**Containerized diesel generator set, 2,000 kVA**

**Who needs it and why**
- Rental fleets, mines and utilities that need a complete power station on site within a day of delivery.
- It travels as an ordinary 40 ft high-cube container and holds everything needed to make power.

**Output and duty**
- 2,000 kVA at power factor 0.8, 400 V three-phase with neutral, 50 Hz.
- Full output at 40 °C outside.
- At least 5 hours at three-quarter load without refilling.

**Must fit**
- Outside 12,192 x 2,438 x 2,896 mm, with nothing beyond it when shut.
- Corner fittings to ISO 1161, apertures at 11,985 x 2,259 mm.
- Site cables: four of 400 mm² a pole.
- Site supply while standing: 230 V, 25 A, to keep the set ready to start.

**Limits**
- At most 30 t without fuel, oil and coolant.
- At most 85 dB(A) at 7 m, full load.
- Transport shocks of 2 g lengthwise and 0.8 g sideways; roof load to ISO 1496-1.
- Rain falling at up to 60° from vertical stays out of the machine room.

**Service**
- Engine and alternator can be taken out together without cutting the container.

**Volume and cost**
- 60 sets a year.
- Factory cost at most €450,000 a set; new tooling at most €100,000 in all.

**Who makes it**
- We are a mid-sized plant builder. We machine, weld, form sheet and plate, wind electrical machines, paint, wire and load-test in house. Foundries, forges, press shops, extruders, plastics and rubber moulders, and the usual engine, switchgear and catalogue suppliers deliver to us.

## Design

**1. One shaft for 1,600 kW**

2,000 kVA at 0.8 is 1,600 kW, and 2,000,000 / (√3 x 400) = 2,887 A. Alternator losses (68 kW) and the cooling fan (55 kW), both estimates, bring the shaft to about 1,723 kW. I choose a V16 diesel rated at 1,741 kW at 1,500 rpm, which gives 11,080 N m.

At that speed 50 Hz takes four poles. A two-pole machine would need 3,000 rpm, hence a step-up gearbox. The alternator has one bearing. Three 2 mm steel discs carry its other end on the flywheel.

Two slotted screens close the air windows round the alternator's fan. Each spans 179.4°, which leaves 5 mm where they meet, less than their 8 mm slots. At 178° the gaps would be 16 mm, and a finger could reach the fan.

**2. Cooling air through a closed, quiet box**

I estimate 30 m³/s of air.

- *Radiator under the roof:* the turbochargers reach 2,202 mm and the ceiling is at 2,778, which leaves 576. A lagged exhaust takes 250 and a 280 mm core most of the rest. The 46 mm left hold no fan.
- *Radiator across the end (chosen):* the core's face is 1.94 x 1.86 m, so the air meets it at 30 / 3.6 = 8.3 m/s.

One belt-driven fan of 1,780 mm turns at about 830 rpm, with a tip speed of 77 m/s. Air enters by side louvres at the far end and so sweeps the alternator and engine on its way.

For noise, 14 wool-filled splitters, 200 mm thick with 340 mm gaps, stand behind the inlets and before the outlets. The end doors stay shut and lined. The inlet blades overlap so that rain at 60° strikes the blade below, 20 mm under its upper edge.

**3. Fuel beside the set, not beneath it**

Three-quarter load, with the fan and losses, takes about 1,300 kW x 0.2 kg/kWh / 0.83 = 313 L/h, so 5 hours need about 1,570 L.

- *Tank between the skid beams:* 5.3 x 1.03 x 0.3 m is 1.6 m³. Cross ties and a tenth of free room leave 1.3 m³, which is too little.
- *Separate tank (chosen):* 1,580 x 1,200 x 1,200 mm, 2.2 m³ gross, filled to 2,000 L. It stands in the inlet room, on feet over the floor's cross members.

**4. Drawing the set out in one piece**

- *Lift-out roof:* it would open 5.6 m of roof and cut five roof bows.
- *Sliding out through the radiator end (chosen):* engine, alternator and radiator share a skid of two 300 x 200 mm beams on two greased floor rails, between guides with 8 mm of play a side.

The widest item, the radiator, is 2,086 mm across and passes between linings 2,184 apart. A bolted louvre closes that end. Eight M20 bolts hold the skid, and a welded stop locates it.

Engine and alternator ride on eight rubber mounts. The radiator is bolted to the skid, so double-hump hoses take up the movement between them. Two flat stays tie the radiator's top to a roof bow against the 2 g shock, about 8 kN each by estimate.

The top coolant pipes hang between such hoses, and coolant at 1 bar pushes each pipe up and toward the engine with 0.69 kN. A bracket takes this to the engine. Its foot lies 660 mm under the pipe's level run, so one of the two foot bolts pulls with about 7.1 kN on 55 mm of the foot's width. Plate of 8 mm, with 42 mm from bolt to web, would bear about 510 N/mm² and yield, and a hose could come off and spray hot coolant. The brackets are of 15 mm plate, with 35 mm from bolt to web, and bear about 120. Engine vibration comes on top, so their fatigue life is still to be calculated.

**5. 2,887 A to the site's cables**

Copper bars of 80 x 20 mm carry 2,887 / 1,600 = 1.8 A/mm². How warm they and the breaker's terminals run in the cabinet has to be worked out; if too warm, the bars must grow. Alternator terminals and breaker poles share a pitch of 115 mm, so the bars run straight across, with flexible braids where the set moves.

Below the 3,200 A breaker the bars widen to 120 mm at 150 pitch, which takes two lugs on each face. The sixteen site cables enter through an aluminium plate, since a steel one would heat up between single conductors.

The 230 V supply feeds a coolant heater (11 A), a battery charger (2 A) and the room's socket and lamps (10 A). These last have a 10 A breaker of their own, since one of 16 A would let the set draw 29 A.

The starter batteries stand in pairs in two trays. At 2 g a pair, 58 kg each, pushes with 2.3 kN, under which its strap may yield. So two angles of 50 x 50 x 5 mm, 90 long, are welded into each end of a tray. With all the thrust at their upper edge they bear about 150 N/mm².

**6. Hot exhaust under a lined ceiling**

Nothing may stand above the corner fittings, so the silencers hang inside. Each bank of the engine has its own 219 mm pipe and a 590 mm square silencer, 1,650 long and packed with wool. The silencer's core grows up to 14 mm when hot, so it is welded at one end only and slides on its inlet stub. The ceiling is left open round the stacks.

**7. A strong box with large holes in it**

Walls are 2 mm sheet with 33 mm corrugations. Flat 6 mm plate over the 32 m² of wall left between the openings would add about 1 t. Box-section posts frame each opening. Each inlet louvre removes 2.7 x 2.3 m of wall, so a 120 x 6 mm diagonal carries the shear there. Behind the sheet lie 80 mm of rock wool and a perforated liner.

**Making, at 60 sets a year**
- Frame, skid, posts, rails and battery stops: sawn stock sections, drilled and welded. They need no tooling.
- Cabinet, guards, tank, battery trays and brackets: laser-cut and folded, with bends a brake can reach.
- Wall sheets: roll formed to one corrugation.
- Roof panels: pressed. Eleven a container make 660 a year from one die, which is the one press tool I allow besides the lamination dies.
- Corner fittings, alternator end castings, fan pulley and rotor fan: sand cast, then machined.
- Alternator: wound and balanced in house.

**Bought**
- Engine, radiator core, fan, belt, mounts, hoses, breaker, controller, regulator, charger, batteries, bellows, valves and door hardware.

**Order of assembly**
1. Weld the shell, then fit wool and liners.
2. Build the alternator; mount engine, alternator, fan drive and radiator on the skid, and wire them in the open.
3. Fit the battery trays and batteries, slide the skid in, and bolt down skid and stays.
4. Bring in the cabinet with its bars fitted, then the breaker, control panel and braids.
5. Hang silencers and pipes; set in the tank, the splitters and the end louvre.
6. Hang the doors, fill, test on a load bank, and screw on the shipping covers.

**Check against the brief**
- *2,000 kVA, 400 V, 50 Hz:* to be tested on the load bank.
- *Full output at 40 °C:* to be tested. The enclosure's resistance of about 160 Pa is an estimate. So are the losses that leave the engine 18 kW to spare: its maker must confirm the rating in the room's warmed air.
- *5 hours of fuel:* met. 2,000 L less about 100 L below the suction pipe lasts about 6 h.
- *Envelope:* met only as drawn. Roof fittings end at 2,890 mm, and screw heads at 2,435 across. A welded wall can bow by more than the 1.5 mm left a side, so the heads must sit deeper.
- *Corner apertures:* met, 11,985 x 2,259 mm.
- *Site cables:* met, sixteen gland holes and lug places.
- *230 V, 25 A:* met, 23 A with the heater on and the room's socket and lamps at their breaker's 10 A.
- *30 t:* met, 26 t before the bund.
- *85 dB(A):* to be tested. With splitters only 300 mm deep along the air's path this is doubtful: their damping must be calculated first, and their depth raised if it falls short.
- *Shocks and roof load:* to be tested; only hand sums exist. They leave out the rubber mounts, skid bolts and inlet diagonals. These need sums before release, as do lifting and stacking as an ordinary container.
- *Rain:* to be tested. The side outlet grilles are plain slots and let rain into the space behind the radiator. They need blades like the inlets', unless the buyer agrees that this isn't machine room.
- *Set comes out whole:* met, once the end louvre, outlet splitters, bulkhead and exhaust pipes with their elbows are out of its way. About 40 mm a side remain when the skid touches a guide.
- *Cost and tooling:* not costed. Stock sections, folded sheet, one roof die and catalogue units serve it. Wall rolls, casting patterns and lamination dies count as tooling too; I need prices for all of it before release.

**Weak spots I accept or must close**
- The tank has a single wall and no bund, and is filled inside the room. A leak could reach the hot engine, so the tank needs a bund for 2,200 L, a tenth more than its fill. Its fit beside the splitters and its weight have to be worked out.
- Cable lugs are tightened through a window reached from inside the side door.
- Sockets and pin orders of bought units must be matched to the units ordered.

The need for a bund is missed: the model that follows has none, and its sockets and pin orders aren't matched yet. I won't release it without both.

design.py (build123d, millimetres) builds the pieces and their assembly, and ends with product, the parts list, where each made piece names the folder of its shop programs. Part 1 of 13:

FILE: design.py
"""Containerized diesel generator set, 2,000 kVA, 400 V, 50 Hz, in a 40 ft high-cube container."""

from functools import cache
from math import acos, atan2, cos, degrees, radians, tan

from build123d import *


def both(half):
    return (-half, half)


def about(middle, width):
    return (middle - width / 2, middle + width / 2)


def span(limits):
    return limits[1] - limits[0]


def middle(limits):
    return (limits[0] + limits[1]) / 2


def grown(limits, by):
    return (limits[0] - by, limits[1] + by)


def above(limits, foot):
    return (limits[0] - foot, limits[1] - foot)


def row(first, pitch, count):
    return [first + k * pitch for k in range(count)]


def spread(pitch, count, middle=0):
    return row(middle - pitch * (count - 1) / 2, pitch, count)


def grid(us, vs):
    return [(u, v) for u in us for v in vs]


def bolt_circle(diameter, count, start=None):
    """Points on a circle, astride the centre lines unless start is given."""
    return [polar(diameter / 2, a) for a in row(180 / count if start is None else start, 360 / count, count)]


SIDES = (-1, 1)  # the cabinet's side, the far side
UP, DOWN, LEFT, RIGHT, FRONT, BACK = (0, 0, 1), (0, 0, -1), (-1, 0, 0), (1, 0, 0), (0, -1, 0), (0, 1, 0)
CUT = Mode.SUBTRACT
STANDING = (Align.CENTER, Align.CENTER, Align.MIN)

# Metric fasteners by thread size
CLEAR = {5: 5.5, 6: 6.6, 8: 9, 10: 11, 12: 13.5, 16: 17.5, 20: 22, 24: 26}
PITCH = {5: 0.8, 6: 1, 8: 1.25, 10: 1.5, 12: 1.75, 16: 2, 20: 2.5, 24: 3}
FLATS = {6: 10, 8: 13, 10: 16, 12: 18, 16: 24, 20: 30, 24: 36}
HEAD_HIGH = {6: 4, 8: 5.3, 10: 6.4, 12: 7.5, 16: 10, 20: 12.5, 24: 15}
TAPPING_PILOT, TAPPING_CLEAR, FINE_PITCH = 5, 7, 1.5
CAST_FILLET, PILOT_PLAY = 6, 0.05  # the play of a spigot in its recess
GASKET_THICK, GASKET_GAP = 3, 2.5  # rubber sheet as cut, and as squeezed between its flanges
GASKET_SINK = (GASKET_THICK - GASKET_GAP) / 2
FINGER_SLOT = 8  # ISO 13857: the widest slot in a guard that stands 20 to 80 from what moves

# Wiring
TIE_SLOT, TIE_BRIDGE, TIE_HOLE = (4, 10), 8, 6  # a cable tie passes two slots in a sheet, or a hole beside an edge
CABLE_D = {"2x0.75": 5.6, "2x1": 6.1, "4x1.5": 8, "6x0.75": 8.1, "3x2.5": 8.5, "5x1.5": 8.8, "2x6": 10, "3x6": 11.8, "7x2.5": 12.3, "8x2.5": 13, "6": 4.8, "16": 7.3, "95": 15.1, "240": 22.5}
CONDUIT_D, GRIP_PLAY = {10: 14, 12: 16.6, 16: 21.8, 20: 27}, 0.4  # corrugated conduit by its bore; room in a gland or clip
CABLE_BEND, PLUG_LONG = 50, {"ferrule": 5, "screw": 2, "pluggable": 10, "M12": 40, "M23": 64}  # sheathed cables take no set, and round their corners
GLAND_NOSE, WELL_DEEP = 18, 40  # a unit's own gland, and the terminal chamber behind it
CLIP_WIDE, CLIP_WALL, CLIP_FOOT = 14, 2.5, 10  # cushioned steel clips
STUD_COLLAR, STUD_SEAT, RING_ROOM = 14, 4, 1.5  # earthing studs M6: the ring terminal lies between collar and nut
# Amps without end, by net; the others are signals and coils
SIGNAL_AMPS, AMPS = 0.2, {net: amps for amps, nets in (
    (25, ["L SHORE", "N SHORE", "L SWITCHED", "N SWITCHED", "L BUS", "N BUS"]), (16, ["B+", "B-", "+24V"]), (11, ["L HEATING", "N HEATING", "L HEATER", "N HEATER"]), (10, ["L ROOM", "N ROOM", "CHARGE+", "CHARGE-"]),
    (5, ["CT1", "CT2", "CT3", "START 1", "START 2"]), (4, ["0V", "FUEL", "MOTOR+", "CONTROL+"]), (2, ["ACTUATOR+", "ACTUATOR-", "L CHARGER", "N CHARGER"]), (1.7, ["FAN+"]), (0.4, ["SIPHON+"]), (0, ["PE"])) for net in nets}

# Container frame: x runs from the door end, y = 0 is the middle
LENGTH, WIDTH, HEIGHT = 12192, 2438, 2896
CORNER_X, CORNER_Y, CORNER_Z = 178, 162, 118  # ISO 1161
APERTURE_X, APERTURE_Y, APERTURE_Z = (LENGTH - 11985) / 2, (WIDTH - 2259) / 2, 66
SKIN, END_INSET = 1213, 3  # outer faces of the frame
FRAME = 120  # depth of the wall framing
LINING = SKIN - FRAME
FLOOR, CEILING, ROOF = 170, HEIGHT - CORNER_Z, 2858
ROOM_HIGH, ROOF_DEEP = CEILING - FLOOR, ROOF - CEILING
RAIL_LONG, END_LONG = LENGTH - 2 * CORNER_X, WIDTH - 2 * CORNER_Y
POST_X, POST_Y, POST_WALL = CORNER_X - END_INSET, 60, 8
OPENING = SKIN - POST_Y  # half the width between the corner posts
RAIL_HIGH, RAIL_WALL = 160, 8
RAIL_HOLES, RAIL_HOLE_Z, RAIL_HOLE_D = (690, 4745, 8277, LENGTH - 690), 108, 35
SILL_WALL, TOP_WALL = 6, 4
END_FACE, SILL_WIDE, HEADER_WIDE = 58, 120, 160  # sill, header and end doors stand back for the locking gear
FLOOR_THICK, FLOOR_PLATES = 6, 3
FLOOR_PLATE_LONG = (LENGTH - 2 * END_FACE - 1) / FLOOR_PLATES
FLOOR_PLATE_X = spread(FLOOR_PLATE_LONG, FLOOR_PLATES, LENGTH / 2)
JOIST_HIGH, JOIST_WIDE, JOIST_WALL, JOIST_PITCH = 140, 60, 8, 500
JOIST_X, JOIST_Z = spread(JOIST_PITCH, 23, LENGTH / 2), FLOOR - FLOOR_THICK - JOIST_HIGH
END_HINGE_Z, END_HINGE_HIGH, END_HINGE_DEEP = spread(780, 4, (FLOOR + CEILING) / 2), 100, 70

# Side walls
WALL_THICK, WALL_INSET, WAVE_PITCH, WAVE_DEEP, WAVE_FLAT, WAVE_RADIUS = 2, 5, 292, 33, 74, 12
WOOL_THICK, WOOL_DENSITY, LINER_THICK, LINER_LAP = 80, 120, 1.2, 20
POST_WIDE, POST_THICK = 60, 3
INLET_X, INLET_Z = (318, 3034), (370, 2648)
BRACE, BRACE_AT, BRACE_ANGLE = (3660, 6, 120), (1640, 1480), 42
OUTLET_X, OUTLET_Z = (11580, 11934), (250, 2718)
BAY_X, BAY_WIDE, BAY_Z, BAY_POST = 5735, 1724, (440, 2085), 80  # recess of the cabinet doors
DOOR_X, SERVICE_DOOR_X, DOORWAY_WIDE, DOORWAY_TOP = 7723, 5580, 1070, 2335
DOORWAYS = ((DOOR_X, -1), (DOOR_X, 1), (SERVICE_DOOR_X, 1))
PORT_X, PORT_WIDE, PORT_HIGH, PORT_DEEP, PORT_THICK = 6870, 386, 108, 40, 3
PORTS, PORT_D, PORT_BORE = grid(spread(74, 5), [66]), 42, 33.25  # G1 sockets
PORT_LONG, PORT_TAIL = 140, 35
PIN_WELL, PIN_CIRCLE, PIN_LONG, EARTH_PIN, PORT_KEY = 40, 16, 18, (5, 24), (4, 2.5)  # the earth pin meets first
BAY_ENDS, DOOR_ENDS, SERVICE_ENDS = about(BAY_X, BAY_WIDE + 2 * BAY_POST), about(DOOR_X, DOORWAY_WIDE + 2 * POST_WIDE), about(SERVICE_DOOR_X, DOORWAY_WIDE + 2 * POST_WIDE)
# Fields between the posts: from x, to x, foot
TANK_FIELD = (INLET_X[1] + POST_WIDE, BAY_ENDS[0], FLOOR)
BAY_FIELD = (*about(BAY_X, BAY_WIDE), BAY_Z[1] + BAY_POST)
PORT_FIELD = (BAY_ENDS[1], DOOR_ENDS[0], FLOOR)
DOOR_FIELD = (*about(DOOR_X, DOORWAY_WIDE), DOORWAY_TOP + POST_WIDE)
ENGINE_FIELD = (DOOR_ENDS[1], OUTLET_X[0] - POST_WIDE, FLOOR)
FAR_TANK_FIELD = (TANK_FIELD[0], SERVICE_ENDS[0], FLOOR)
FAR_MIDDLE_FIELD = (SERVICE_ENDS[1], DOOR_ENDS[0], FLOOR)
# Roll-formed sheets: width, and x of one crest from their middle. Wide fields take two or three, butt welded in a trough
TANK_SHEET, BAY_SHEET, FAR_TANK_SHEET, ENGINE_SHEET = ((wide, (wide - WAVE_PITCH) / 2) for wide in (span(TANK_FIELD) / 2, BAY_WIDE / 2, span(FAR_TANK_FIELD) / 2, (span(ENGINE_FIELD) - 3 * WAVE_PITCH) / 2))
MIDDLE_ENGINE_SHEET, FAR_MIDDLE_SHEET = (3 * WAVE_PITCH, 0), (span(FAR_MIDDLE_FIELD), 0)
PORT_SHEET, DOOR_SHEET = (span(PORT_FIELD), WAVE_PITCH / 2), (DOORWAY_WIDE, -75)
STUD_WIDE, STUD_WALL = 50, 2

# Louvres and their shipping covers
LOUVRE_BAR, LOUVRE_DEEP, LOUVRE_WALL, LOUVRE_INSET, MULLION_DEEP = 40, 100, 2, 10, 20
BLADE_PITCH, BLADE_THICK, BLADE_RADIUS = 200, 1.5, 10
BLADE_LINE = [(8, 4), (8, 26), (94, 152), (94, 174)]  # both kinds are stiffened by their lips, and shed rain that falls up to 60 degrees from upright
END_BLADE_LINE, END_BLADE_PITCH, END_BLADES = [(8, 4), (8, 32), (178, 151), (178, 179)], 240, 10
INLET_BAY, INLET_HIGH = (INLET_X[1] - INLET_X[0]) / 2, INLET_Z[1] - INLET_Z[0]
COVER_THICK, COVER_SEAM, COVER_GAP = 1, 1405, 3
INLET_SIDE_SCREWS = grid(both((INLET_BAY - LOUVRE_BAR) / 2), spread(358, 7, INLET_HIGH / 2))
INLET_RAIL_SCREWS = spread(326, 4)
OUTLET_COVER_WIDE, OUTLET_COVER_Z = 396, (230, 2742)
OUTLET_SCREW_X, OUTLET_SCREW_Z = 188, spread(600, 5, middle(OUTLET_Z))
GRILLE_THICK, GRILLE_SLOT, GRILLE_PITCH, GRILLE_SLOTS = 3, (22, 285), (30, 305), (11, 8)

# Roof
ROOF_THICK, ROOF_WIDE, RIB_PITCH, RIBS, RIB_HIGH = 2, 2410, 205, 5, 20
RIB_FOOT, RIB_CORNER, RIB_SLOPE, RIB_RADIUS = (140, 2370), 56, 35, 10
ROOF_PANEL, ROOT_GAP = RIBS * RIB_PITCH, 0.2  # the panels are butt welded
STACK_BAY = (CORNER_X + 3 * ROOF_PANEL, LENGTH - CORNER_X - 8 * ROOF_PANEL)
ROOF_PANEL_X = row(CORNER_X + ROOF_PANEL / 2, ROOF_PANEL, 3) + row(STACK_BAY[1] + ROOF_PANEL / 2, ROOF_PANEL, 8)
WELL_PANEL_X = ROOF_PANEL_X[-2]  # over the radiator's filler
BOW_WIDE, BOW_SHOWS, SHORT_BAY = 80, 52, 342
HANGER_X = row(STACK_BAY[1] + SHORT_BAY, ROOF_PANEL, 2)
BOW_X = row(CORNER_X + ROOF_PANEL, ROOF_PANEL, 3) + [STACK_BAY[1]] + row(HANGER_X[0], ROOF_PANEL, 8) + [LENGTH - CORNER_X - SHORT_BAY]
CEILING_BAYS = list(zip([CORNER_X] + BOW_X, BOW_X + [LENGTH - CORNER_X]))
LONG_BAY_X = [(a + b) / 2 for a, b in CEILING_BAYS if b - a == ROOF_PANEL]
LINER_SEAM_X, HALF_LINER = LONG_BAY_X[2], (ROOF_PANEL - BOW_SHOWS) / 2
SHORT_BAY_X = [(a + b) / 2 for a, b in CEILING_BAYS if b - a <= SHORT_BAY]
STACK_X, STACK_Y, STACK_PLATE, STACK_HOLE = middle(STACK_BAY) + 55, 530, 3, 224
STACK_BOLTS, STACK_BOLT = bolt_circle(300, 8), (12, 40)
RECESS_Y, RECESS_LONG = about(STACK_Y, 500), STACK_BAY[1] - STACK_BAY[0] - BOW_WIDE
ROOF_PAD_X, ROOF_PAD = 6970, (280, 8, 30)  # all that stands on the roof stays 6 under the corner fittings, to ISO 1496-1
FLOOR_BOLT, FLOOR_HOLES = (10, 20), []  # each unit on the floor adds its own tapped holes

# Skid. The set's own x runs from the face of the flywheel housing, and its z from the crankshaft
SET_X, AXIS_Z = 7550, 1100
SKID_X, SKID_Y, BEAM_WIDE, BEAM_HIGH, BEAM_WEB, BEAM_FLANGE = (5820, 11120), 520, 200, 300, 14, 20
SKID_RAIL, PAD_Y, PAD_X, PAD_BOLT = (span(SKID_X) - 10, 160, 25), 580, row(LENGTH / 2, 3 * JOIST_PITCH, 4), (20, 40)  # the rails lie over eleven cross members
SKID_EDGE, SKID_GUIDE, GUIDE_LEAD = SKID_Y + BEAM_WIDE / 2, (20, 40), 55  # the guides' ends are mitred at this angle
SKID_RAIL_Y = SKID_EDGE - SKID_RAIL[1] / 2
GUIDE_PLAY, PAD_SLOT, SKID_BOLT, SKID_WASHER = 8, (26, 38), (20, 50), (60, 8)  # room for the weldment's +-4: the slots lie across the beams
SKID_Z, SHACKLE_HOLE = (FLOOR + SKID_RAIL[2], FLOOR + SKID_RAIL[2] + BEAM_HIGH), 50
DRAIN_HOLE = (PORT_X + PORTS[3][0], SKID_Z[0] + 55)  # the oil drain hose passes through the web
TIE, TIE_X, TIE_Z = (200, 2 * SKID_Y - BEAM_WEB, 150, 10), spread(1230, 5, middle(SKID_X)), 240  # the last lies between the radiator's outriggers
FOOT_Z = -500  # underside of the engine's and the alternator's feet
MOUNT_HIGH, MOUNT_BASE, MOUNT_SHIFT, MOUNT_BOLT, FOOT_BOLT = AXIS_Z + FOOT_Z - SKID_Z[1], (230, 140, 10), 40, (16, 30), (20, 50)
MOUNT_HOLES = [(-92, -MOUNT_SHIFT), (92, MOUNT_SHIFT)]
ENGINE_FEET_X, ALTERNATOR_FEET_X, FOOT_THICK = (120, 2270), (-1290, -630), 25
BRACKET_Y, BRACKET_WIDE, BRACKET_TOP, BRACKET_HOLES = 420, 200, 150, grid(both(65), (-70, 100))
BRACKET_RIB, RIB_TOE = (20, 110), 20  # thickness, and depth at the lower bolts
SKID_TRAY, SKID_TRAY_Z = (3900, 90, 45, 3), 340  # on the outside of each web: cables on the near side, fuel lines on the far side
FLOOR_DUCT, FLOOR_DUCT_X, SKID_TRAY_Y = (1350, 120, 60, 3), 4925, SKID_Y + (BEAM_WEB + SKID_TRAY[1]) / 2
TRAY_TIES, TRAY_LIP_HOLE_Z = spread(300, 13), 21  # from the tray's middle; they lie at its lip, where a hand reaches under the flange
SKID_LOOM_D, PROBE_LANE = 22, 35  # the probe's cable lies so far outward from the tray's middle
STOP_TIE_Y, STOP_TIE_Z, BEAM_TIE_X, BEAM_TIE_Y = spread(350, 3), 28, (8310, 8860, 9140, 10560), 10 - BEAM_WIDE / 2
ISOLATOR, ISOLATOR_X, ISOLATOR_SCREWS, ISOLATOR_STUDS = (100, 80, 70), 8440, grid(both(66), [0]), grid(both(25), [38])
HEATER_D, HEATER_LONG, HEATER_X, HEATER_SCREWS, HEATER_TAILS, HEATER_HIGH = 110, 220, 9020, grid(both(128), [0]), grid(both(75), [0]), 150
FITTING_FOOT = 4  # of the isolator and the heater
HEATER_AXIS, HEATER_BOX_Y, ISOLATOR_POST = HEATER_D / 2 + 12, -HEATER_D / 2 - 25, ISOLATOR[1] / 2 + 22

# Engine: V16 of 159 bore and stroke
TORQUE = 11080  # N m: 1,741 kW at 1,500 rpm
SAE_PILOT, SAE_OUTSIDE, SAE_BOLTS, SAE_BOLT = 647.7, 711, bolt_circle(679.5, 16), (12, 40)  # SAE J617 housing 0
DISC_D, DISC_FLOOR, DISC_BOLTS, DISC_BOLT = 571.5, 15.7, bolt_circle(542.9, 6), (16, 35)  # SAE J620 flywheel 18
BLOCK_X, GEAR_CASE_X, CRANK_D = (220, 2250), (2160, 2380), 165
BANK_ANGLE, CYLINDER_PITCH, DECK = 30, 235, 620
CYLINDER_X = spread(CYLINDER_PITCH, 8, middle(BLOCK_X))
OIL_FILTERS, OIL_FILTER, OIL_FILTER_Z = grid(row(470, 135, 5), [500]), (118, 290), 30
FUEL_FILTERS, FUEL_FILTER, FUEL_FILTER_Z = grid(row(1330, 125, 2), [520]), (94, 230), -130
FILTER_THREAD = (30, 2, 18)  # diameter, pitch, length
TURBO_X, TURBO_Z, TURBO_OUTLET_X, TURBO_OUTLET_Z, INTAKE_D = 560, 930, 1150, 1100, 150
CLEANER_X, CLEANER_Y, CLEANER_D = (-560, 90), 800, 470
CLEANER_BEAM, CLEANER_BEAM_Z, CLEANER_BOLT = (100, 1860, 100, 4), 560, (12, 120)
CLEANER_BEAM_BOLTS = grid([0], [*both(110), *both(CLEANER_Y - 80), *both(CLEANER_Y + 80)])
COOLANT_D, COOLANT_BORE, STUB_LONG = 76.1, 70, 60  # the seat of a hose
HOSE_BEAD, BEAD_LEAD = (80, 5), 2  # across and long, at each mouth that takes a hose; the pipes are of tube 80 x 5, EN 10305
HOT_STUB, COLD_STUB = (2290, 420, 900), (2380, 750, -517.5)  # mouths of the thermostat housings, upward, and of the pumps, in line with the radiator's outlets
FAN_Z, FAN_PAD_X, FAN_PAD_BOLTS, FAN_PAD_BOLT = 490, 2440, bolt_circle(160, 4), (16, 50)
PULLEY_X, CRANK_PULLEY_D, FAN_PULLEY_D = (2510, 2650), 280, 500
GROOVES, GROOVE_WIDE, GROOVE_DATUM, GROOVE_DEEP = spread(25.5, 5), 19, 4.8, 24  # ISO 4183 SPC: so wide at the datum, which lies so far under the rim
GROOVE_ANGLES, SMALL_PULLEY = (34, 38), 315  # up to and over that datum diameter
HEAD, ROCKER_BOX, ROCKER_COVER = (220, 300, 140), (200, 250, 75), (168, 218, 55)  # across a bank, y points outward and z along the cylinders
CAM_COVER, CAM_COVER_Z, HAND_HOLE, HAND_HOLE_Z = (140, 130), 495, (170, 140), -80
AFTERCOOLER_X, AFTERCOOLER_LONG, AFTERCOOLER_Y, AFTERCOOLER_Z = spread(4 * CYLINDER_PITCH, 2, middle(BLOCK_X)), 860, (250, 420), (650, 880)
CHARGE_PIPE, CHARGE_PIPE_D, MANIFOLD, MANIFOLD_D = (middle(AFTERCOOLER_Y), 975), 116, (-265, 740), 124
CRANKCASE_Y, PAN_RAIL_Z, SUMP_X, SUMP_Z = 340, -200, (300, 2150), (-690, -340)
WATER_PUMP, FUEL_PUMP, CHARGING_ALTERNATOR = (2060, 450, -170), (1760, 450, 150), (1920, -470, 250)
STARTERS, STARTER_X, SOLENOID_X, SOLENOID_OUT = [(-480, -150), (-500, 90)], (260, 720), (380, 600), 100
HARNESS_BOX, PICKUP, COOLANT_SENDER, HEATER_PORTS = (1000, -440, 90), (130, 60), (2280, 500, 760), [(1235, -160), (1705, 150)]  # the pickup: x, and its angle from +y
OIL_DRAIN, OIL_SENDER, OIL_FILLER = (1500, 280, -640), (OIL_FILTERS[0][0] - 105, 470, OIL_FILTER_Z + 55), (OIL_FILTERS[3][0], 460, OIL_FILTER_Z + 120)
FUEL_INLET = (FUEL_FILTERS[-1][0] + 30, 450, FUEL_FILTER_Z + 33)
SENDER_THREAD, SENDER_LONG, OIL_CAP_THREAD = 16, 60, 30
VALVE_THREAD, VALVE_STEM, VALVE_LONG = 20, 30, 90  # ball valves on the oil and coolant drains, the tank's outlet and the fuel inlet
# The engine's sockets and studs, each with the way that it looks
LOOM_Y, LOOM_Z, LOOM_CROSSING, HARNESS_BOX_SIZE, SOCKET_HIGH = 356, 235, (160, CLEANER_BEAM_Z + 20), (200, 150), 8
BOX_SOCKETS = grid(spread(60, 3, HARNESS_BOX[0] + 10), [HARNESS_BOX[1] + 35])  # under the harness box: power, signals, coolant level
BOX_OUTLETS, BOX_SIDE_OUTLET = grid(about(HARNESS_BOX[0], 120), [-LOOM_Y - 4]), (HARNESS_BOX[1] + 35, HARNESS_BOX[2] - 20)
ENGINE_SOCKETS = {"pickup": ((PICKUP[0], *polar(450, PICKUP[1])), (0, *polar(1, PICKUP[1]))),
                  "actuator": ((FUEL_PUMP[0] - 220 - SOCKET_HIGH, *FUEL_PUMP[1:]), LEFT),
                  "fuel valve": ((FUEL_PUMP[0] - 40, FUEL_PUMP[1] + 35, FUEL_PUMP[2] + 140), BACK),
                  "temperature": ((COOLANT_SENDER[0], -COOLANT_SENDER[1] - 40, COOLANT_SENDER[2]), FRONT),
                  "dynamo": ((CHARGING_ALTERNATOR[0] - SOCKET_HIGH, CHARGING_ALTERNATOR[1] + 15, CHARGING_ALTERNATOR[2] + 30), LEFT),
                  **{f"solenoid {k}": ((SOLENOID_X[1] - 20 + SOCKET_HIGH, y - SOLENOID_OUT, z - 26 * side), RIGHT) for k, (y, z), side in zip((1, 2), STARTERS, SIDES)}}
DYNAMO_STUD, STUD_RINGS = (CHARGING_ALTERNATOR[0] - SOCKET_HIGH, CHARGING_ALTERNATOR[1] - 10, CHARGING_ALTERNATOR[2] - 35), 6  # room for the lugs under a nut
# Its harness clips: place, way of the harness, and the foot from there to the engine
NEAR_CLIPS, FAR_CLIPS = ([((x, side * LOOM_Y, LOOM_Z), RIGHT, (0, -40 * side, -25)) for x in xs] for side, xs in zip(SIDES, ((380, 700, 1180, 1450, 1720), (380, 700, 1000, 1300, 1500))))
CROSSING_CLIPS = [((LOOM_CROSSING[0], y, LOOM_CROSSING[1]), BACK, (0, 0, -25)) for y in both(110)]
SLOPE_CLIPS = [((LOOM_CROSSING[0], 323 * side, 325), (0, *polar(1, 90 + 20 * side)), (0, -45 * side, -45)) for side in SIDES]
FRONT_CLIPS = [((1990, -425, 365), RIGHT, (0, 65, 0)), ((2200, -412, 350), RIGHT, (0, 30, 0)), ((COOLANT_SENDER[0], -COOLANT_SENDER[1] - 15, 660), UP, (0, 20, 0))]
CHARGE_CLIPS = [((x + CYLINDER_PITCH / 2, -385, 185), RIGHT, (0, 28, 0)) for x in CYLINDER_X[4:2:-1]] + [((HARNESS_BOX[0], -420, 185), RIGHT, (0, 0, -25))]
STARTER_CLIPS = [((735, -560, -5), RIGHT, (-45, 25, 45)), ((SOLENOID_X[0] + 110, STARTERS[0][0] - SOLENOID_OUT - 70, STARTERS[0][1]), UP, (0, 40, 0))]
RISER_CLIPS = [((x, y, PAN_RAIL_Z + 15), UP, (0, -CRANKCASE_Y - y + 5, 0)) for x, y in BOX_SOCKETS]

# Alternator: four poles, 72 slots, one bearing; x as for the set
CORE_X, CORE_D, BORE_D, AIR_GAP, LAMINATION = (-1360, -560), 900, 620, 5, 0.5
SLOTS, SLOT_WIDE, SLOT_MOUTH, SLOT_R, OVERHANG = 72, 14, 5, (BORE_D / 2 + 6, BORE_D / 2 + 56), 160
WINDING_R, COIL_TAIL_R = 400, 200  # where the leads leave the stator's coil ends, and the field coils
SHELL_X, SHELL_D, SHELL_THICK = (-1560, -360), 1010, 12
CORE_RING_THICK, CORE_STOP, CORE_RIM, CORE_LANDS, LAND_WIDE = 40, 10, 8, 8, 50
CORE_RING_X = spread((span(CORE_X) - CORE_RING_THICK) / 2 + CORE_STOP, 3, middle(CORE_X))
RING_D, RING_BORE, RING_THICK, RING_BOLTS, RING_BOLT, RING_FLANGE = 1090, 920, 30, bolt_circle(1045, 8), (16, 50), 25
THROAT, THROAT_WALL = ((-1548, -1398), (116, 366)), 6
LEAD_WINDOW = [grown(limits, -THROAT_WALL) for limits in THROAT]
LEAD_PITCH = 34  # leads of 400 mm2
LEAD_COLUMNS, LEAD_ROWS = spread(LEAD_PITCH, 4, middle(LEAD_WINDOW[0])), spread(LEAD_PITCH, 7, middle(LEAD_WINDOW[1]))
# The lay of each stator lead: its run out of the lug, its rise, and its column and row in the throat
STATOR_LEADS = [(130, -20, 0, 5), (80, -20, 1, 3), (30, -20, 0, 4), (30, -20, 1, 2),  # L1
                (50, -20, 1, 4), (20, -20, 2, 2), (40, 100, 0, 6), (20, -20, 3, 2),  # L2
                (40, 80, 1, 5), (30, 60, 3, 4), (60, 25, 2, 4), (80, 100, 3, 5),  # L3
                (160, 40, 2, 6), (100, -20, 2, 3), (180, -20, 3, 6), (90, 120, 2, 5)]  # N
STATOR_FOOT, STATOR_FOOT_Y, GUSSET_X, GUSSET_THICK = (1000, 200), 510, spread(480, 3, middle(CORE_X)), 20
GUSSET_EARTHS = grid((-565, -495), [-440])  # tapped for the earth leads
ADAPTOR_R, ADAPTOR_WALL, ADAPTOR_WINDOW_X, SAE_FLANGE, SPIGOT = 470, 18, (-285, -115), 20, 6
SCREEN_X, SCREEN_THICK, SCREEN_ARC, SCREEN_SCREWS = (-294, -104), 1.5, 179.4, (-67.5, 67.5)  # where the screens meet, the gap stays under a finger slot
POLE_WIDE, SHOE_WIDE, SHOE_FOOT, COIL_BUILD, COIL_FOOT = 200, 340, 235, 62, 165
COIL_BEND, RETAINING_RING = 15, (610, 574, 90)  # the ring: outside, inside between the poles, thickness
DAMPER_D, DAMPER_PLATE, DAMPERS = 16, 8, [polar(285, pole + k) for pole in (0, 90, 180, 270) for k in (-16, 0, 16)]
COIL_LONG = span(CORE_X) + 2 * (DAMPER_PLATE + COIL_BEND)  # inside
CORE_SEAT, HUB_SEAT, EXCITER_SEAT, SHRINK = 190, 160, 90, 0.08
BEARING_X, BEARING, END_FLOAT = -1650, (100, 215, 47), 2  # 6320; its outer ring slides so far each way
BEARING_CAP_X, BEARING_CAP_D, BEARING_CAP_SCREWS = (BEARING_X - END_FLOAT - 11, BEARING_X - END_FLOAT - 5), 284, bolt_circle(252, 4)
HUB_X, HUB_D, HUB_FLANGE, HUB_BOLTS, HUB_BOLT, DISCS, DISC_THICK = -180, 250, 380, bolt_circle(320, 8), (20, 40), 3, 2
DISC_X = DISC_FLOOR - DISCS * DISC_THICK
HUB_PILOT, CLAMP_RING_THICK, FLYWHEEL_RELIEF = 200, 8, 510  # the discs flex between the hub's flange and the relief
ROTOR_FAN_X, ROTOR_FAN_D, ROTOR_FAN_BLADES = (-300, HUB_X), 840, 13
ROTOR_FAN_EYE, ROTOR_FAN_BACK, ROTOR_FAN_WALL = 480, 10, 8
BAFFLE_X, BAFFLE_EYE, BAFFLE_THICK, BAFFLE_GAP = SHELL_X[1] + RING_THICK - SPIGOT - 1, BORE_D + 10, 5, 4  # x of its face toward the fan
EXCITER_X, EXCITER_D, EXCITER_BORE, EXCITER_GAP, EXCITER_POLES, EXCITER_SLOTS = (-1790, -1710), 470, 310, 1.5, 10, 30
FIELD_SLOT_R, FIELD_SLOT_WIDE, FIELD_SLOT_MOUTH, ARMATURE_SLOT_R, ARMATURE_SLOT_WIDE, ARMATURE_SLOT_MOUTH = (162, 195), 36, 24, (122, 148), 11, 4
(EXCITER_BOLTS, EXCITER_LIPS), EXCITER_BOLT, EXCITER_POST = (bolt_circle(circle, 4, 22.5) for circle in (440, EXCITER_D)), (12, 100), 36
RECTIFIER_X, RECTIFIER_D, RECTIFIER_THICK, DIODES = -1860, 294, 12, bolt_circle(210, 6)
DIODE_PLATE_R, DIODE_PLATE_THICK, DIODE_PLATE_GAP, VARISTOR_LUG = (85, 125), 6, 24, 1
PLATE_SCREWS = [polar(middle(DIODE_PLATE_R), side + angle) for side in (0, 180) for angle in both(15)]
ARMATURE_LEADS = bolt_circle(272, len(DIODES))  # two tails a phase, each through the insulating disc beside its diode
LEAD_BORE, LEAD_EXIT_X, WEDGE_LONG = 30, -1480, 400  # the field leads pass under the bearing, inside the shaft
CIRCLIP, RECTIFIER_CIRCLIP, CIRCLIP_GROOVE = (114, 96.5, 3), (103, 86.5, 3), 3.15  # DIN 471 100 x 3 and 90 x 3
GREASE_AT, NIPPLE_AT, NIPPLE_THREAD = (82, 0), (366, 0), 6  # in the bearing cap, and outside the cowl
# Keys to DIN 6885: middle, length, width, height, diameter of the seat
HUB_KEY, CORE_KEY, EXCITER_KEY = (-160, 250, 40, 22, HUB_SEAT), (middle(CORE_X), 400, 45, 25, CORE_SEAT), ((RECTIFIER_X + EXCITER_X[1]) / 2, 140, 25, 14, EXCITER_SEAT)
KEYWAY_CORNER = 9  # of the keyway that is milled in the rectifier disc, beyond the key
SHAFT_END, JOURNAL_X, JOURNAL_D = RECTIFIER_X - 12, (BEARING_CAP_X[0] - 1, BEARING_X + BEARING[2]), BEARING[0] + 0.02  # m5
SHIELD_X = SHELL_X[0] - RING_THICK
COWL_X, COWL_D, COWL_THICK, COWL_SCREWS = (-1920, SHIELD_X - RING_FLANGE), 900, 2, [polar(472, angle) for angle in (0, 180, 225, 315)]
COWL_SLOT, COWL_SLOTS = (110, FINGER_SLOT), grid(spread(122, 7), row(-416, 13, 48))

# Terminal box, in the container's own sizes
BOX_WIDE, BOX_Z, BOX_THICK = COWL_D, (1655, 1975), 3
BOX_X, COWL_TOP = (SET_X + COWL_X[0] + BOX_THICK, 6620), BOX_Z[0] - AXIS_Z - 1
SADDLE_X, SADDLE_BOLT_Y, SADDLE_THICK = (SET_X - 1380, SET_X - 990), 360, 8
LID_SCREWS = grid(spread(400, 3), both(BOX_WIDE / 2 - 22))
VENT_SLOTS = [(y + 20 * (k % 2) - 10, z) for k, z in enumerate(row(80, 30, 8)) for y in spread(40, 20)]
REGULATOR, REGULATOR_Z, REGULATOR_BUSH, REGULATOR_SCREWS = (70, 200, 170), 1400, 60, grid(both(112), [0])

# Bars of 80 x 20 copper: L1, L2, L3 and N
BAR_WIDE, BAR_THICK, BAR_Z, BAR_BOLT, BAR_WASHER = 80, 20, 1720, (12, 40), (29, 3)
BREAKER_X, POLE_PITCH = BAY_X + 433, 115
POLE_X = spread(POLE_PITCH, 4, BREAKER_X)
LAP_HOLES = [(-20, -20), (20, 20)]
BRAID_ARCH, BRAID_FOOT = 48, 15  # the arch rises from so far beyond each pressed end
TERMINAL_BAR_Y, CLEAT_Y, TRANSFORMER_Y = (-400, 20), (-285, -80), (-215, -150, -215)
LUG_Y, LUG_LONG, LUG_D, LUG_THICK, LUG_BOLT, LUG_HOLES, NUT_HIGH = -10, 80, 35, 10, (12, 55), grid(both(20), [0]), 10
SENSING_GLAND, METERING_GLAND, BOX_GLAND_HOLE = (5760, 100), (5760, 1760), 25.4  # M25, in the floor and the near side
TIE_BAR, TIE_BAR_AT = (5, 25), (-115, 1850)  # it carries the small wiring 90 over the bars
CLEAT, CLEAT_ENDS, CLEAT_BOLT = (580, 50, BAR_Z - BOX_Z[0] - BOX_THICK), both(265), (10, 40)
BAR_WINDOW = (about(BREAKER_X, 520), (1680, 1830))

# Fan drive: x as for the set
FAN_BEARING, SPINDLE_FLANGE, RETAINER_THICK = (80, 140, 26), 25, 10  # 6216
PULLEY_SEAT = FAN_BEARING[1] - 0.02  # M7
FAN_HUB_X, FAN_HUB_D, FAN_DISC, FAN_BOLTS, FAN_BOLT = 2812, 200, 12, bolt_circle(172, 6), (12, 200)
FAN_BORE, FAN_SPACER_D, FAN_BLADE_X = 140, 216, 110
FAN_D, FAN_BLADES, TIP_GAP = 1780, 10, 15
BELT_BACK, BELT_RIB, BELT_WIDE = 5, 18, 130
# The idler runs inside the slack strand. As drawn the belt's datum length is 2500; the slide goes in to fit it and out to take up its stretch
IDLER_D, IDLER_AT, IDLER_TRAVEL, IDLER_JOURNAL, IDLER_THREAD = 240, (-403, 300), (-55, 30), 80, (30, 24, 2)  # the thread: diameter, length, pitch
IDLER_PAD_X, IDLER_PAD_Y, IDLER_SLIDE_Y, IDLER_SLIDE_HIGH, IDLER_SLIDE_THICK = GEAR_CASE_X[1] + 20, (-320, 5), (-50, 315), 120, 25
IDLER_BOLTS, IDLER_BOLT, IDLER_WASHER = grid((-280, -150), IDLER_AT[1:]), (16, 60), (39, 4)
JACK_AT, JACK_SCREW, JACK_LUG, JACK_NUT_HIGH = (IDLER_PAD_X + IDLER_SLIDE_THICK / 2, IDLER_AT[1]), (16, 150), 30, 14.8

# Radiator: sizes from the middle of its core
RADIATOR_X, RADIATOR_Z = 10930, AXIS_Z + FAN_Z
MATRIX, HEADER = (280, 1940, 1885), (380, 1960, 12)
TUBE_PITCH, TUBE_ROWS, COOLANT_BEND, COOLANT_DRAIN = 40, 49, 190, (-115, 850)
COOLANT_FILLER, COOLANT_PROBE = grid([-65], (0, 68))
WELL_X, WELL_D, WELL_BORE, WELL_Z, WELL_PITCH, WELL_THREADED = RADIATOR_X + COOLANT_FILLER[0], 200, 190, (CEILING - LINER_THICK, ROOF + 26), 4, 15  # through the roof, over filler and probe
WELL_HOLE = WELL_D + 0.4
WATER_BOX, TOP_BOX_HIGH, WATER_BOX_THICK, BOX_CAP = (290, 130), 175, 6, 8  # the top box keeps 22 L of air over the cold coolant
WATER_BOX_Z = MATRIX[2] / 2
COOLANT_Z = WATER_BOX_Z + WATER_BOX[1] / 2
CAP_BOLTS = grid(both(165), [WATER_BOX_Z + 80])
SIDE_Y, SIDE_FLANGE, SIDE_THICK, SIDE_HIGH = HEADER[1] / 2 + BOX_CAP, 55, 5, 2 * (WATER_BOX_Z + WATER_BOX[1])
SIDE_SCREWS = grid(both(SIDE_Y + 36), spread(740, 3))
STAY, STAY_X, STAY_Z, STAY_TIP, STAY_BOLT = (600, 12, 40), BOW_X[10], CEILING - 45, 60, (16, 30)  # from the top of each side to a yoke under this roof bow
YOKE, YOKE_HOLE, SIDE_TOP = (50, 10, 75), 22, STAY_Z + 25 - RADIATOR_Z  # width, thickness, length of its legs
RADIATOR_FOOT, RADIATOR_FOOT_HOLES, RADIATOR_FOOT_Z = (380, 160, 20), grid(both(150), [0]), TIE_Z + TIE[2] / 2 - RADIATOR_Z
OUTRIGGER_Y = (SKID_Y + BEAM_WEB / 2, SIDE_Y - RADIATOR_FOOT[2])
SHROUD_X, SHROUD_WIDE, SHROUD_HIGH, SHROUD_THICK = (-450, -HEADER[0] / 2), 1990, 1850, 3
FAN_RING_X, FAN_RING_FLANGE, GUARD_D, GUARD_THICK = -630, 6, 1890, 5
GUARD_SCREWS, GUARD_SLOT, GUARD_PITCH = bolt_circle(1856, 8), (18, 200), (24, 220)  # ISO 13857: slots up to 20 stand 120 from the blades
GUARD_RIB, GUARD_RIB_Y = (40, 20, 1680, 2), 12 * GUARD_PITCH[0]
COOLER, COOLER_AT = (60, 450, 650), (-700, 770, -560)  # its rear face
COOLER_ARM_Z, COOLER_SCREW_Y, ARM_SCREW_X, ARM_THICK = both(280), both(190), (-400, -300), 5
COOLER_FRAME_SCREWS = grid(both(COOLER[1] / 2 - 14), spread(200, 4))
SHROUD_TIE_X, SHROUD_LID_TIES, SHROUD_TIES = SHROUD_X[1] - 50, spread(360, 6), spread(400, 5)  # for the lead of the coolant probe
PROBE_SOCKET = (-22, 0, 30)
HOSE_LONG, HOSE_BORE, HOSE_WALL, PIPE_GAP = 260, 75.5, 6, 150
HOSE_LAP, HOSE_HUMP, HOSE_BAND = (HOSE_LONG - PIPE_GAP) / 2, (9, 40), 16
PIPE_BRACKET, PIPE_BRACKET_Y, PIPE_BOLT = (110, 15, 420), (-150, -78), (12, 40)  # width, thickness, height; its toe and its web, from the pipe
PIPE_BOLTS = grid(both(35), [PIPE_BRACKET_Y[0] + 22])
BELT_GUARD_X, BELT_GUARD_TOP, BELT_GUARD_FOOT = (SET_X + 2390, SET_X + 2734), 1395, 40  # heights are from the skid
BELT_GUARD_SHOULDER = {-1: (580, 1055), 1: (440, 1095)}  # by side: the near half takes in the idler
BELT_GUARD_SCREWS, BELT_GUARD_SEAM = grid(both(110), [side * (y + 22) for side, (y, _) in BELT_GUARD_SHOULDER.items()]), grid(both(110), [BELT_GUARD_TOP + 18])
BELT_GUARD_SLOT, BELT_GUARD_PITCH, BELT_GUARD_SPLIT = (145, FINGER_SLOT), (158, 13), -60  # under the crankshaft the halves meet off centre, so that each lifts past it
APRON_WIDE, APRON_FOOT, GUARD_EYE_GAP = 1200, SKID_Z[1] + 4 - RADIATOR_Z, 20

# Cabinet behind the two doors: breaker and controller at right, auxiliary gear at left
CABINET_X, CABINET_Y, CABINET_TOP, CABINET_THICK, CABINET_LIP, CABINET_BASE = (4950, 6520), (-1080, -660), 1930, 2, 36, 6
CABINET_Z, PARTITION_X, FASCIA_Z = (FLOOR + CABINET_BASE, CABINET_TOP), 2 * BREAKER_X - CABINET_X[1], 910
CABINET_BACK = CABINET_Y[1] - CABINET_THICK
CABINET_BOLTS, CABINET_EAR = grid(grown(CABINET_X, 22), row(CABINET_Y[0] + 60, 180, 2)), 40  # the base stands out at both ends
FLOOR_HOLES += CABINET_BOLTS

PANEL_SCREWS = grid(both(CABINET_X[1] - BREAKER_X - 20), spread(840, 2, (FASCIA_Z + CABINET_TOP) / 2))
BREAKER, BREAKER_FACE, BREAKER_Y, BREAKER_Z = (537, 255, 352), 300, -1072, 974
BREAKER_FEET, BREAKER_SHELF_THICK = grid(both(230), (50, 210)), 4
TERMINAL, TERMINAL_Z, TERMINAL_HOLES = (76, 50, 20), about(BREAKER[2] / 2, 100), grid(both(20), [BREAKER[1] + 27])
RISER_Y, LINE_BAR_END, LOAD_BAR_END, LOAD_Z, CABINET_CLEAT_Z = CABINET_BACK - CLEAT[2], -560, -870, 676, (880, 1500)
LOAD_PAD, LOAD_PITCH, LOAD_SPREAD_Z, LOAD_BEND = 120, 150, (750, 850), 30  # the bars widen and fan out between these heights, for lugs 55 wide
LOAD_HOLES = grid(both(30), (LOAD_BAR_END + 20, LOAD_BAR_END + 60))  # bar end 120
BOOT_LONG, BOOT_WALL, BOOT_CUFF, DUCT_ROOM = 40, 3, 25, 12  # the duct stands so far outside the windows
DUCT_Y, DUCT_LIP = (CABINET_Y[1], -BOX_WIDE / 2 - BOOT_LONG), 26
DUCT_SCREWS = grid(both(span(BAR_WINDOW[0]) / 2 + 26), both(60))
CONTROLLER, CONTROLLER_CUTOUT, CONTROLLER_AT = (245, 184), (220, 160), (-22, 1682)
BUTTON_HOLE, BUTTONS, STOP_BUTTON = 22.5, [(-68, 1528), (32, 1528)], [(260, 1528)]
PANEL_BOND = (-240, 1860)  # the panel's earthing stud
CONTROL_BOX, CONTROL_BOX_X, CONTROL_BOX_Z = (590, 420, 110), BREAKER_X + 15, 1490  # the controller's own compartment
CONTROL_TIES = grid([BREAKER_X - 150], spread(55, 3, CONTROLLER_AT[1])) + [(BREAKER_X - 60, 1775)] + grid(row(BREAKER_X - 160, 150, 3), [1560])
CONTROLLER_TAIL = 148  # of the wires to each of its plugs
# The panel unplugs by one socket in that box's side, through a window in the partition
PANEL_SOCKET, PANEL_SOCKET_AT, PANEL_SOCKET_CUTOUT, PANEL_SOCKET_TAIL, HOOD_WINDOW = (43, 93, 29), (-1022, 1680), (35, 65), 6, (84, 170)
PANEL_MODULES = {"control": ["CONTROL+", "0V", "STOP 3", "STOPS OK", "FUEL COIL", "START COIL", "HEATER COIL", "CLOSE", "CLOSED", "REMOTE", "ALARM", "RUNNING", "ACTUATOR+", "ACTUATOR-", "D+"],
                 "sensors": ["PICKUP+", "PICKUP-", "OIL", "TEMPERATURE", "COOLANT", "SENDERS-", "LEVEL+", "LEVEL-"],
                 "metering": ["L1 FUSED", "L2 FUSED", "L3 FUSED", "N METERING", "CT1", "CT2", "CT3", "CT COMMON"], "earth": ["PE"]}
PANEL_NETS = sum(PANEL_MODULES.values(), [])
BREAKER_SOCKET = (-180, 50)  # its auxiliary terminals, on top
GEAR_PLATE, GEAR_PLATE_X, GEAR_PLATE_Z = (648, 940, 30), 5365, 940
DIN_LONG, DIN_DEEP, DIN_Z, DIN_SCREW_X = 620, 7.5, (420, 180), both(298)
MODULE, TERMINAL_WIDE, TERMINALS = 18, 8, 72
# The terminal strip: the first terminal of each group, and its nets. Jumper bars link "feed" to "control", and the rail all earth terminals; FUSED gives the net that feeds each fuse terminal
STRIP = {"room": (1, "L ROOM", "N ROOM", "PE"), "earth": (6, "PE"), "shore": (9, "L SHORE", "N SHORE", "PE"), "heater": (14, "L HEATER", "N HEATER", "PE"),
         "battery": (20, "B+", "B-"), "feed": (23, "+24V", "0V"), "control": (25, "CONTROL+", "0V"), "panel earth": (27, "PE"), "stops": (29, "STOP 1", "STOP 3"),
         "interlock": (33, "STOPS OK", "RELEASE"), "breaker": (37, "RELEASE", "CLOSE", "CLOSED", "MOTOR+", "0V"), "remote": (44, "REMOTE", "ALARM", "RUNNING", "0V"),
         "engine": (49, "START 1", "START 2", "FUEL", "ACTUATOR+", "ACTUATOR-", "D+", "0V"), "fan": (57, "FAN+", "0V"),
         "signals": (60, "PICKUP+", "PICKUP-", "OIL", "TEMPERATURE", "COOLANT", "SENDERS-"), "tank": (68, "LEVEL+", "LEVEL-", "SIPHON+", "0V")}
FUSED = {"CONTROL+": "+24V", "STOP 1": "+24V", "MOTOR+": "+24V", "FAN+": "FUEL", "SIPHON+": "FUEL"}
STRIP_X = {name: (first + (len(nets) - TERMINALS) / 2 - 1) * TERMINAL_WIDE for name, (first, *nets) in STRIP.items()}
STRIP_TIES = {name: (x, 60) for name, x in STRIP_X.items() if name not in ("feed", "control", "panel earth")}  # on the gear plate, under each cable's terminals
SWITCHGEAR_X, CONTACTOR_X, RELAY_X = row(-14.5 * MODULE, 2 * MODULE, 7), 1.5 * MODULE, row(7.5 * MODULE, 2 * MODULE, 3)
WIRING_DUCT, WIRING_DUCT_Z, TRUNKING, PLASTIC_WALL = 60, about(DIN_Z[0], DIN_Z[0] - DIN_Z[1]), (75, 100), 2
DUCT_SLOTS, DUCT_BREAKOUTS, DUCT_LANES = spread(MODULE, GEAR_PLATE[0] // MODULE), spread(4 * MODULE, 8, 2.5 * MODULE), (-709, -732)  # the lanes' y: 230 V, 24 V
UPRIGHT_TRUNK_X, UPRIGHT_TRUNK_Z, FIELD_TRUNK_Z = GEAR_PLATE_X + (GEAR_PLATE[0] + TRUNKING[0]) / 2 + 1, (190, 1760), about(835, TRUNKING[1])
LOW_TRUNK_X, LOW_TRUNK_Z = (UPRIGHT_TRUNK_X + TRUNKING[0] / 2 + 1, 6320), about(250, TRUNKING[1])
# Each field cable's place in both trunkings: its y, and its rank from the outside of the bend
TRUNK_PITCH, TRUNK_PLACES = 20, {"shore": (-748, -1), "heater": (-696, -1), "battery": (-710, -1), "stops": (-748, 0), "interlock": (-729, 0.5), "breaker": (-729, 1.2),
                                 "remote": (-748, 1), "engine": (-710, 0), "fan": (-710, 1), "signals": (-696, 0)}
CHARGER, CHARGER_AT, CHARGER_SCREWS = (190, 90, 200), (SWITCHGEAR_X[4], 760), grid(both(108), [0])
GLAND_HOLE, LEFT_GLANDS, BACK_GLAND = 32.4, grid([-850], (1340, 1525)), (CABINET_X[0] + 45, 1480)  # M32
# Entry plates with one gripping grommet for each cable: middle, cutout, and each grommet's place and cable
ENTRY_THICK, ENTRY_RIM = 14, 8
END_ENTRY_AT, END_ENTRY = (-845, FLOOR + PORTS[0][1]), (330, 46)
END_WAYS = {"heater": (-700, "3x2.5"), "signals": (-725, "6x0.75"), "engine": (-750, "7x2.5"), "battery": (-775, "2x6"), "earth": (-870, "240"), "remote": (-915, "4x1.5"), "shore": (-950, "3x6"), "stops": (-990, "2x1")}
BACK_ENTRY_AT, BACK_ENTRY, BACK_WAYS = (GEAR_PLATE_X + 195, 330), (210, 46), [GEAR_PLATE_X + x for x in (120, 200, STRIP_X["tank"])]
# Tie slots in the back, the right end and the partition
LINK_TIES, ROOM_TIE, (TANK_TIE, EARTH_TIE) = grid([CABINET_X[1] - 32], (1380, 890, 400)), (CABINET_X[0] + 45, 1100), grid([GEAR_PLATE_X + STRIP_X[name] for name in ("tank", "earth")], [700])
LOW_TIES = grid([GEAR_PLATE_X + 205], about(END_ENTRY_AT[1], 2 * TRUNK_PITCH))  # the leads to the site's earth and to the N bar
FAN_TIES, BREAKER_TIES, INTERLOCK_TIES = grid([-684], row(1540, -400, 4)), grid([-700], (1150, 800, 450)), grid([-745], [450])
PARTITION_TIES, LOOM_TIE, LOOM_D = [(-900, 1420), (-900, LOAD_Z)], (-860, 1850), 26  # where the cables of the breaker, the interlock and the panel run level
CABINET_VENT, CABINET_VENTS = (140, FINGER_SLOT), grid(spread(155, 2), spread(15, 26))  # in the service cover, away from the operator
CABINET_FAN, CABINET_FAN_CUTOUT, CABINET_FAN_AT = (255, 14, 95), 224, (-820, 1780)  # square, proud, deep: it draws the breaker bay's 950 W off at 10 K
METERING_BOX, METERING_BOX_AT, METERING_SCREWS, METERING_ENTRY = (400, 150, 700), (5300, 1570), [(-215, -320), (215, 335)], (70, 190)
METERING_WELL = 80  # the room of the terminals behind each of its glands
# With the right cable panel off, the load cables come straight in by M50 glands in a plate that is not magnetic, four of 400 mm2 a pole
GLAND_PLATE, GLAND_PLATE_SCREWS, LOAD_COVER_THICK = (640, 190, 5), grid(both(308), both(70)), 6
CABLE_WINDOW, LOAD_GLAND_HOLE, LOAD_GLANDS = (590, 144), 50.4, grid([x for pad in spread(LOAD_PITCH, 4) for x in about(pad, 70)], spread(70, 2))
# The lugs are bolted and retightened through a window in the cabinet's end, just inside the side door; its cover lets the cooling air in
SERVICE_AT, SERVICE_WINDOW, SERVICE_COVER, SERVICE_SCREWS = (-875, 690), (320, 460), (380, 500), grid(both(175), both(170))
EARTH_BAR, EARTH_BAR_AT, EARTH_BAR_BOLTS, EARTH_STUDS = (600, 10, 60), (GEAR_PLATE_X, 560), grid(both(270), [0]), spread(80, 6)
EARTH_BOLT, LONG_EARTH_BOLT, EARTH_WASHER, EARTH_LUG_THICK = (10, 16), (10, 25), (20, 1.5), 5
FLOOR_EARTH = (GEAR_PLATE_X + EARTH_STUDS[1], middle(CABINET_Y))  # through the cabinet's base into the container's floor
FLOOR_HOLES += [FLOOR_EARTH]
NEUTRAL_LINK_Z = 1620  # the star point's link to the earth bar

# Starter batteries: two in series in each tray
BATTERY, BATTERY_POSTS = (518, 274, 216), [(-205, -85), (-205, 85)]
POST_D, POST_HIGH, POST_TAPER, CLAMP_MOUTH = (19.5, 17.9), 17, 1 / 9, (52, 0, 18)  # EN 50342 posts, plus and minus
BATTERY_TRAY_AT, BATTERY_TRAY_THICK, STRAP_THICK = grid((8850, 10100), [-905]), 3, 5
BATTERY_STOP, BATTERY_STOP_AT = (50, 5, 90), (BATTERY[0] + 0.3, 80)  # angles: leg, thickness and length; their place from the tray's middle, beside the strap
BATTERY_BOLTS = grid(both(BATTERY[0] + 50), [0])
FUSE, FUSE_X, FUSE_FOOT, FUSE_SCREWS = (70, 30, 30), -360, 8, grid(both(45), [0])  # of the control supply, on the first strap
FLOOR_HOLES += [(x + u, y + v) for x, y in BATTERY_TRAY_AT for u, v in BATTERY_BOLTS]

# Lighting
LAMP_X, LAMP_LONG, LAMP_SCREWS = (BOW_X[1], BOW_X[8]), 630, grid([0], both(330))
LAMP_TRUNK, LAMP_TRUNK_X, LAMP_ENTRY_Y = (40, 25), (3020, 8130), -250  # the trunking crosses the ceiling at these x
TRUNK_BOX, ROOM_Y, ROOM_Z = (90, 40, 70), LINING - LINER_THICK, CEILING - LINER_THICK
TRUNK_EDGE = ROOM_Y - 8  # on the ceiling it keeps clear of the walls
SWITCH_BOX_AT, SOCKET_BOX_AT, WALL_BOX_SCREWS = (4745, 1650), (4620, 1450), grid([0], both(110))
FAR_SWITCH_X, CONDUIT_AT = 4900, (28, 22)
STOP_BOX_AT = (7000, 1450)  # inside the side door
OUTSIDE_STOP_AT = (-WAVE_PITCH / 2, STOP_BOX_AT[1] - FLOOR)  # in a trough of the far wall between its doors
STOP_TRUNK_X, STOP_TRUNK_FOOT, STOP_WAY, STOP_ENTRIES = middle(FAR_MIDDLE_FIELD) - OUTSIDE_STOP_AT[0], (6660, 380), 60, grid([LAMP_TRUNK[1] / 2], both(9))
WALL_BOX_ENTRY, SOCKET_ENTRY_Z = 28, 18

# Exhaust, DN200: one line a bank, under the ceiling
PIPE_D, PIPE_WALL, LAGGING_D, EXHAUST_Z, LONG_BEND, SHORT_BEND = 219, 4, 250, 2425, 250, 203
FLANGE_D, FLANGE_THICK, FLANGE_GASKET, FLANGE_BOLTS, FLANGE_BOLT = 340, 20, 2, bolt_circle(295, 8), (16, 40)  # EN 1092 PN10
PIPE_BORE, FLANGE_PAIR = PIPE_D - 2 * PIPE_WALL, 2 * FLANGE_THICK + FLANGE_GASKET
SILENCER_X, SILENCER_LONG, SILENCER_SIDE, SILENCER_Z, SILENCER_THICK = STACK_X + LONG_BEND + FLANGE_PAIR, 1650, 590, 2410, 3
SILENCER_END, BELLOWS_LONG, BELLOWS_CUFF = 5, 300, 48
PACKING_LONG = SILENCER_LONG - 2 * SILENCER_END  # wool lies between the gas and the skin from end to end
SLIP_BORE, SLIP_GAP, SLIP_LAP = PIPE_D + 2, 25, 50  # the core's inlet end slides on the stub, and grows 14 at most
CORE_SLOT, CORE_SLOTS, CORE_SLOT_X = (165, 10), 20, spread(190, 8, (PACKING_LONG - SLIP_GAP) / 2)  # a quarter of the tube is open
INLET_STUB, PIPE_CLAMP, PIPE_HANGER, PIPE_HANGER_X = 80, (120, 2), (50, 4), BOW_X[7]
LAP_RISE, ELBOW_LAPS = 2, 15
CUFF_D, CUFF_BORE = 330, 290  # the lagging over the pipe clamp
LAGGING_BORE, LAGGING_BAND, LAGGING_BANDS, PACKING_PLAY = PIPE_D - 6, 20, spread(350, 8), 10
EXHAUST_PIPE_X = (SILENCER_X + SILENCER_LONG + INLET_STUB, SET_X + TURBO_OUTLET_X - SHORT_BEND - BELLOWS_LONG)
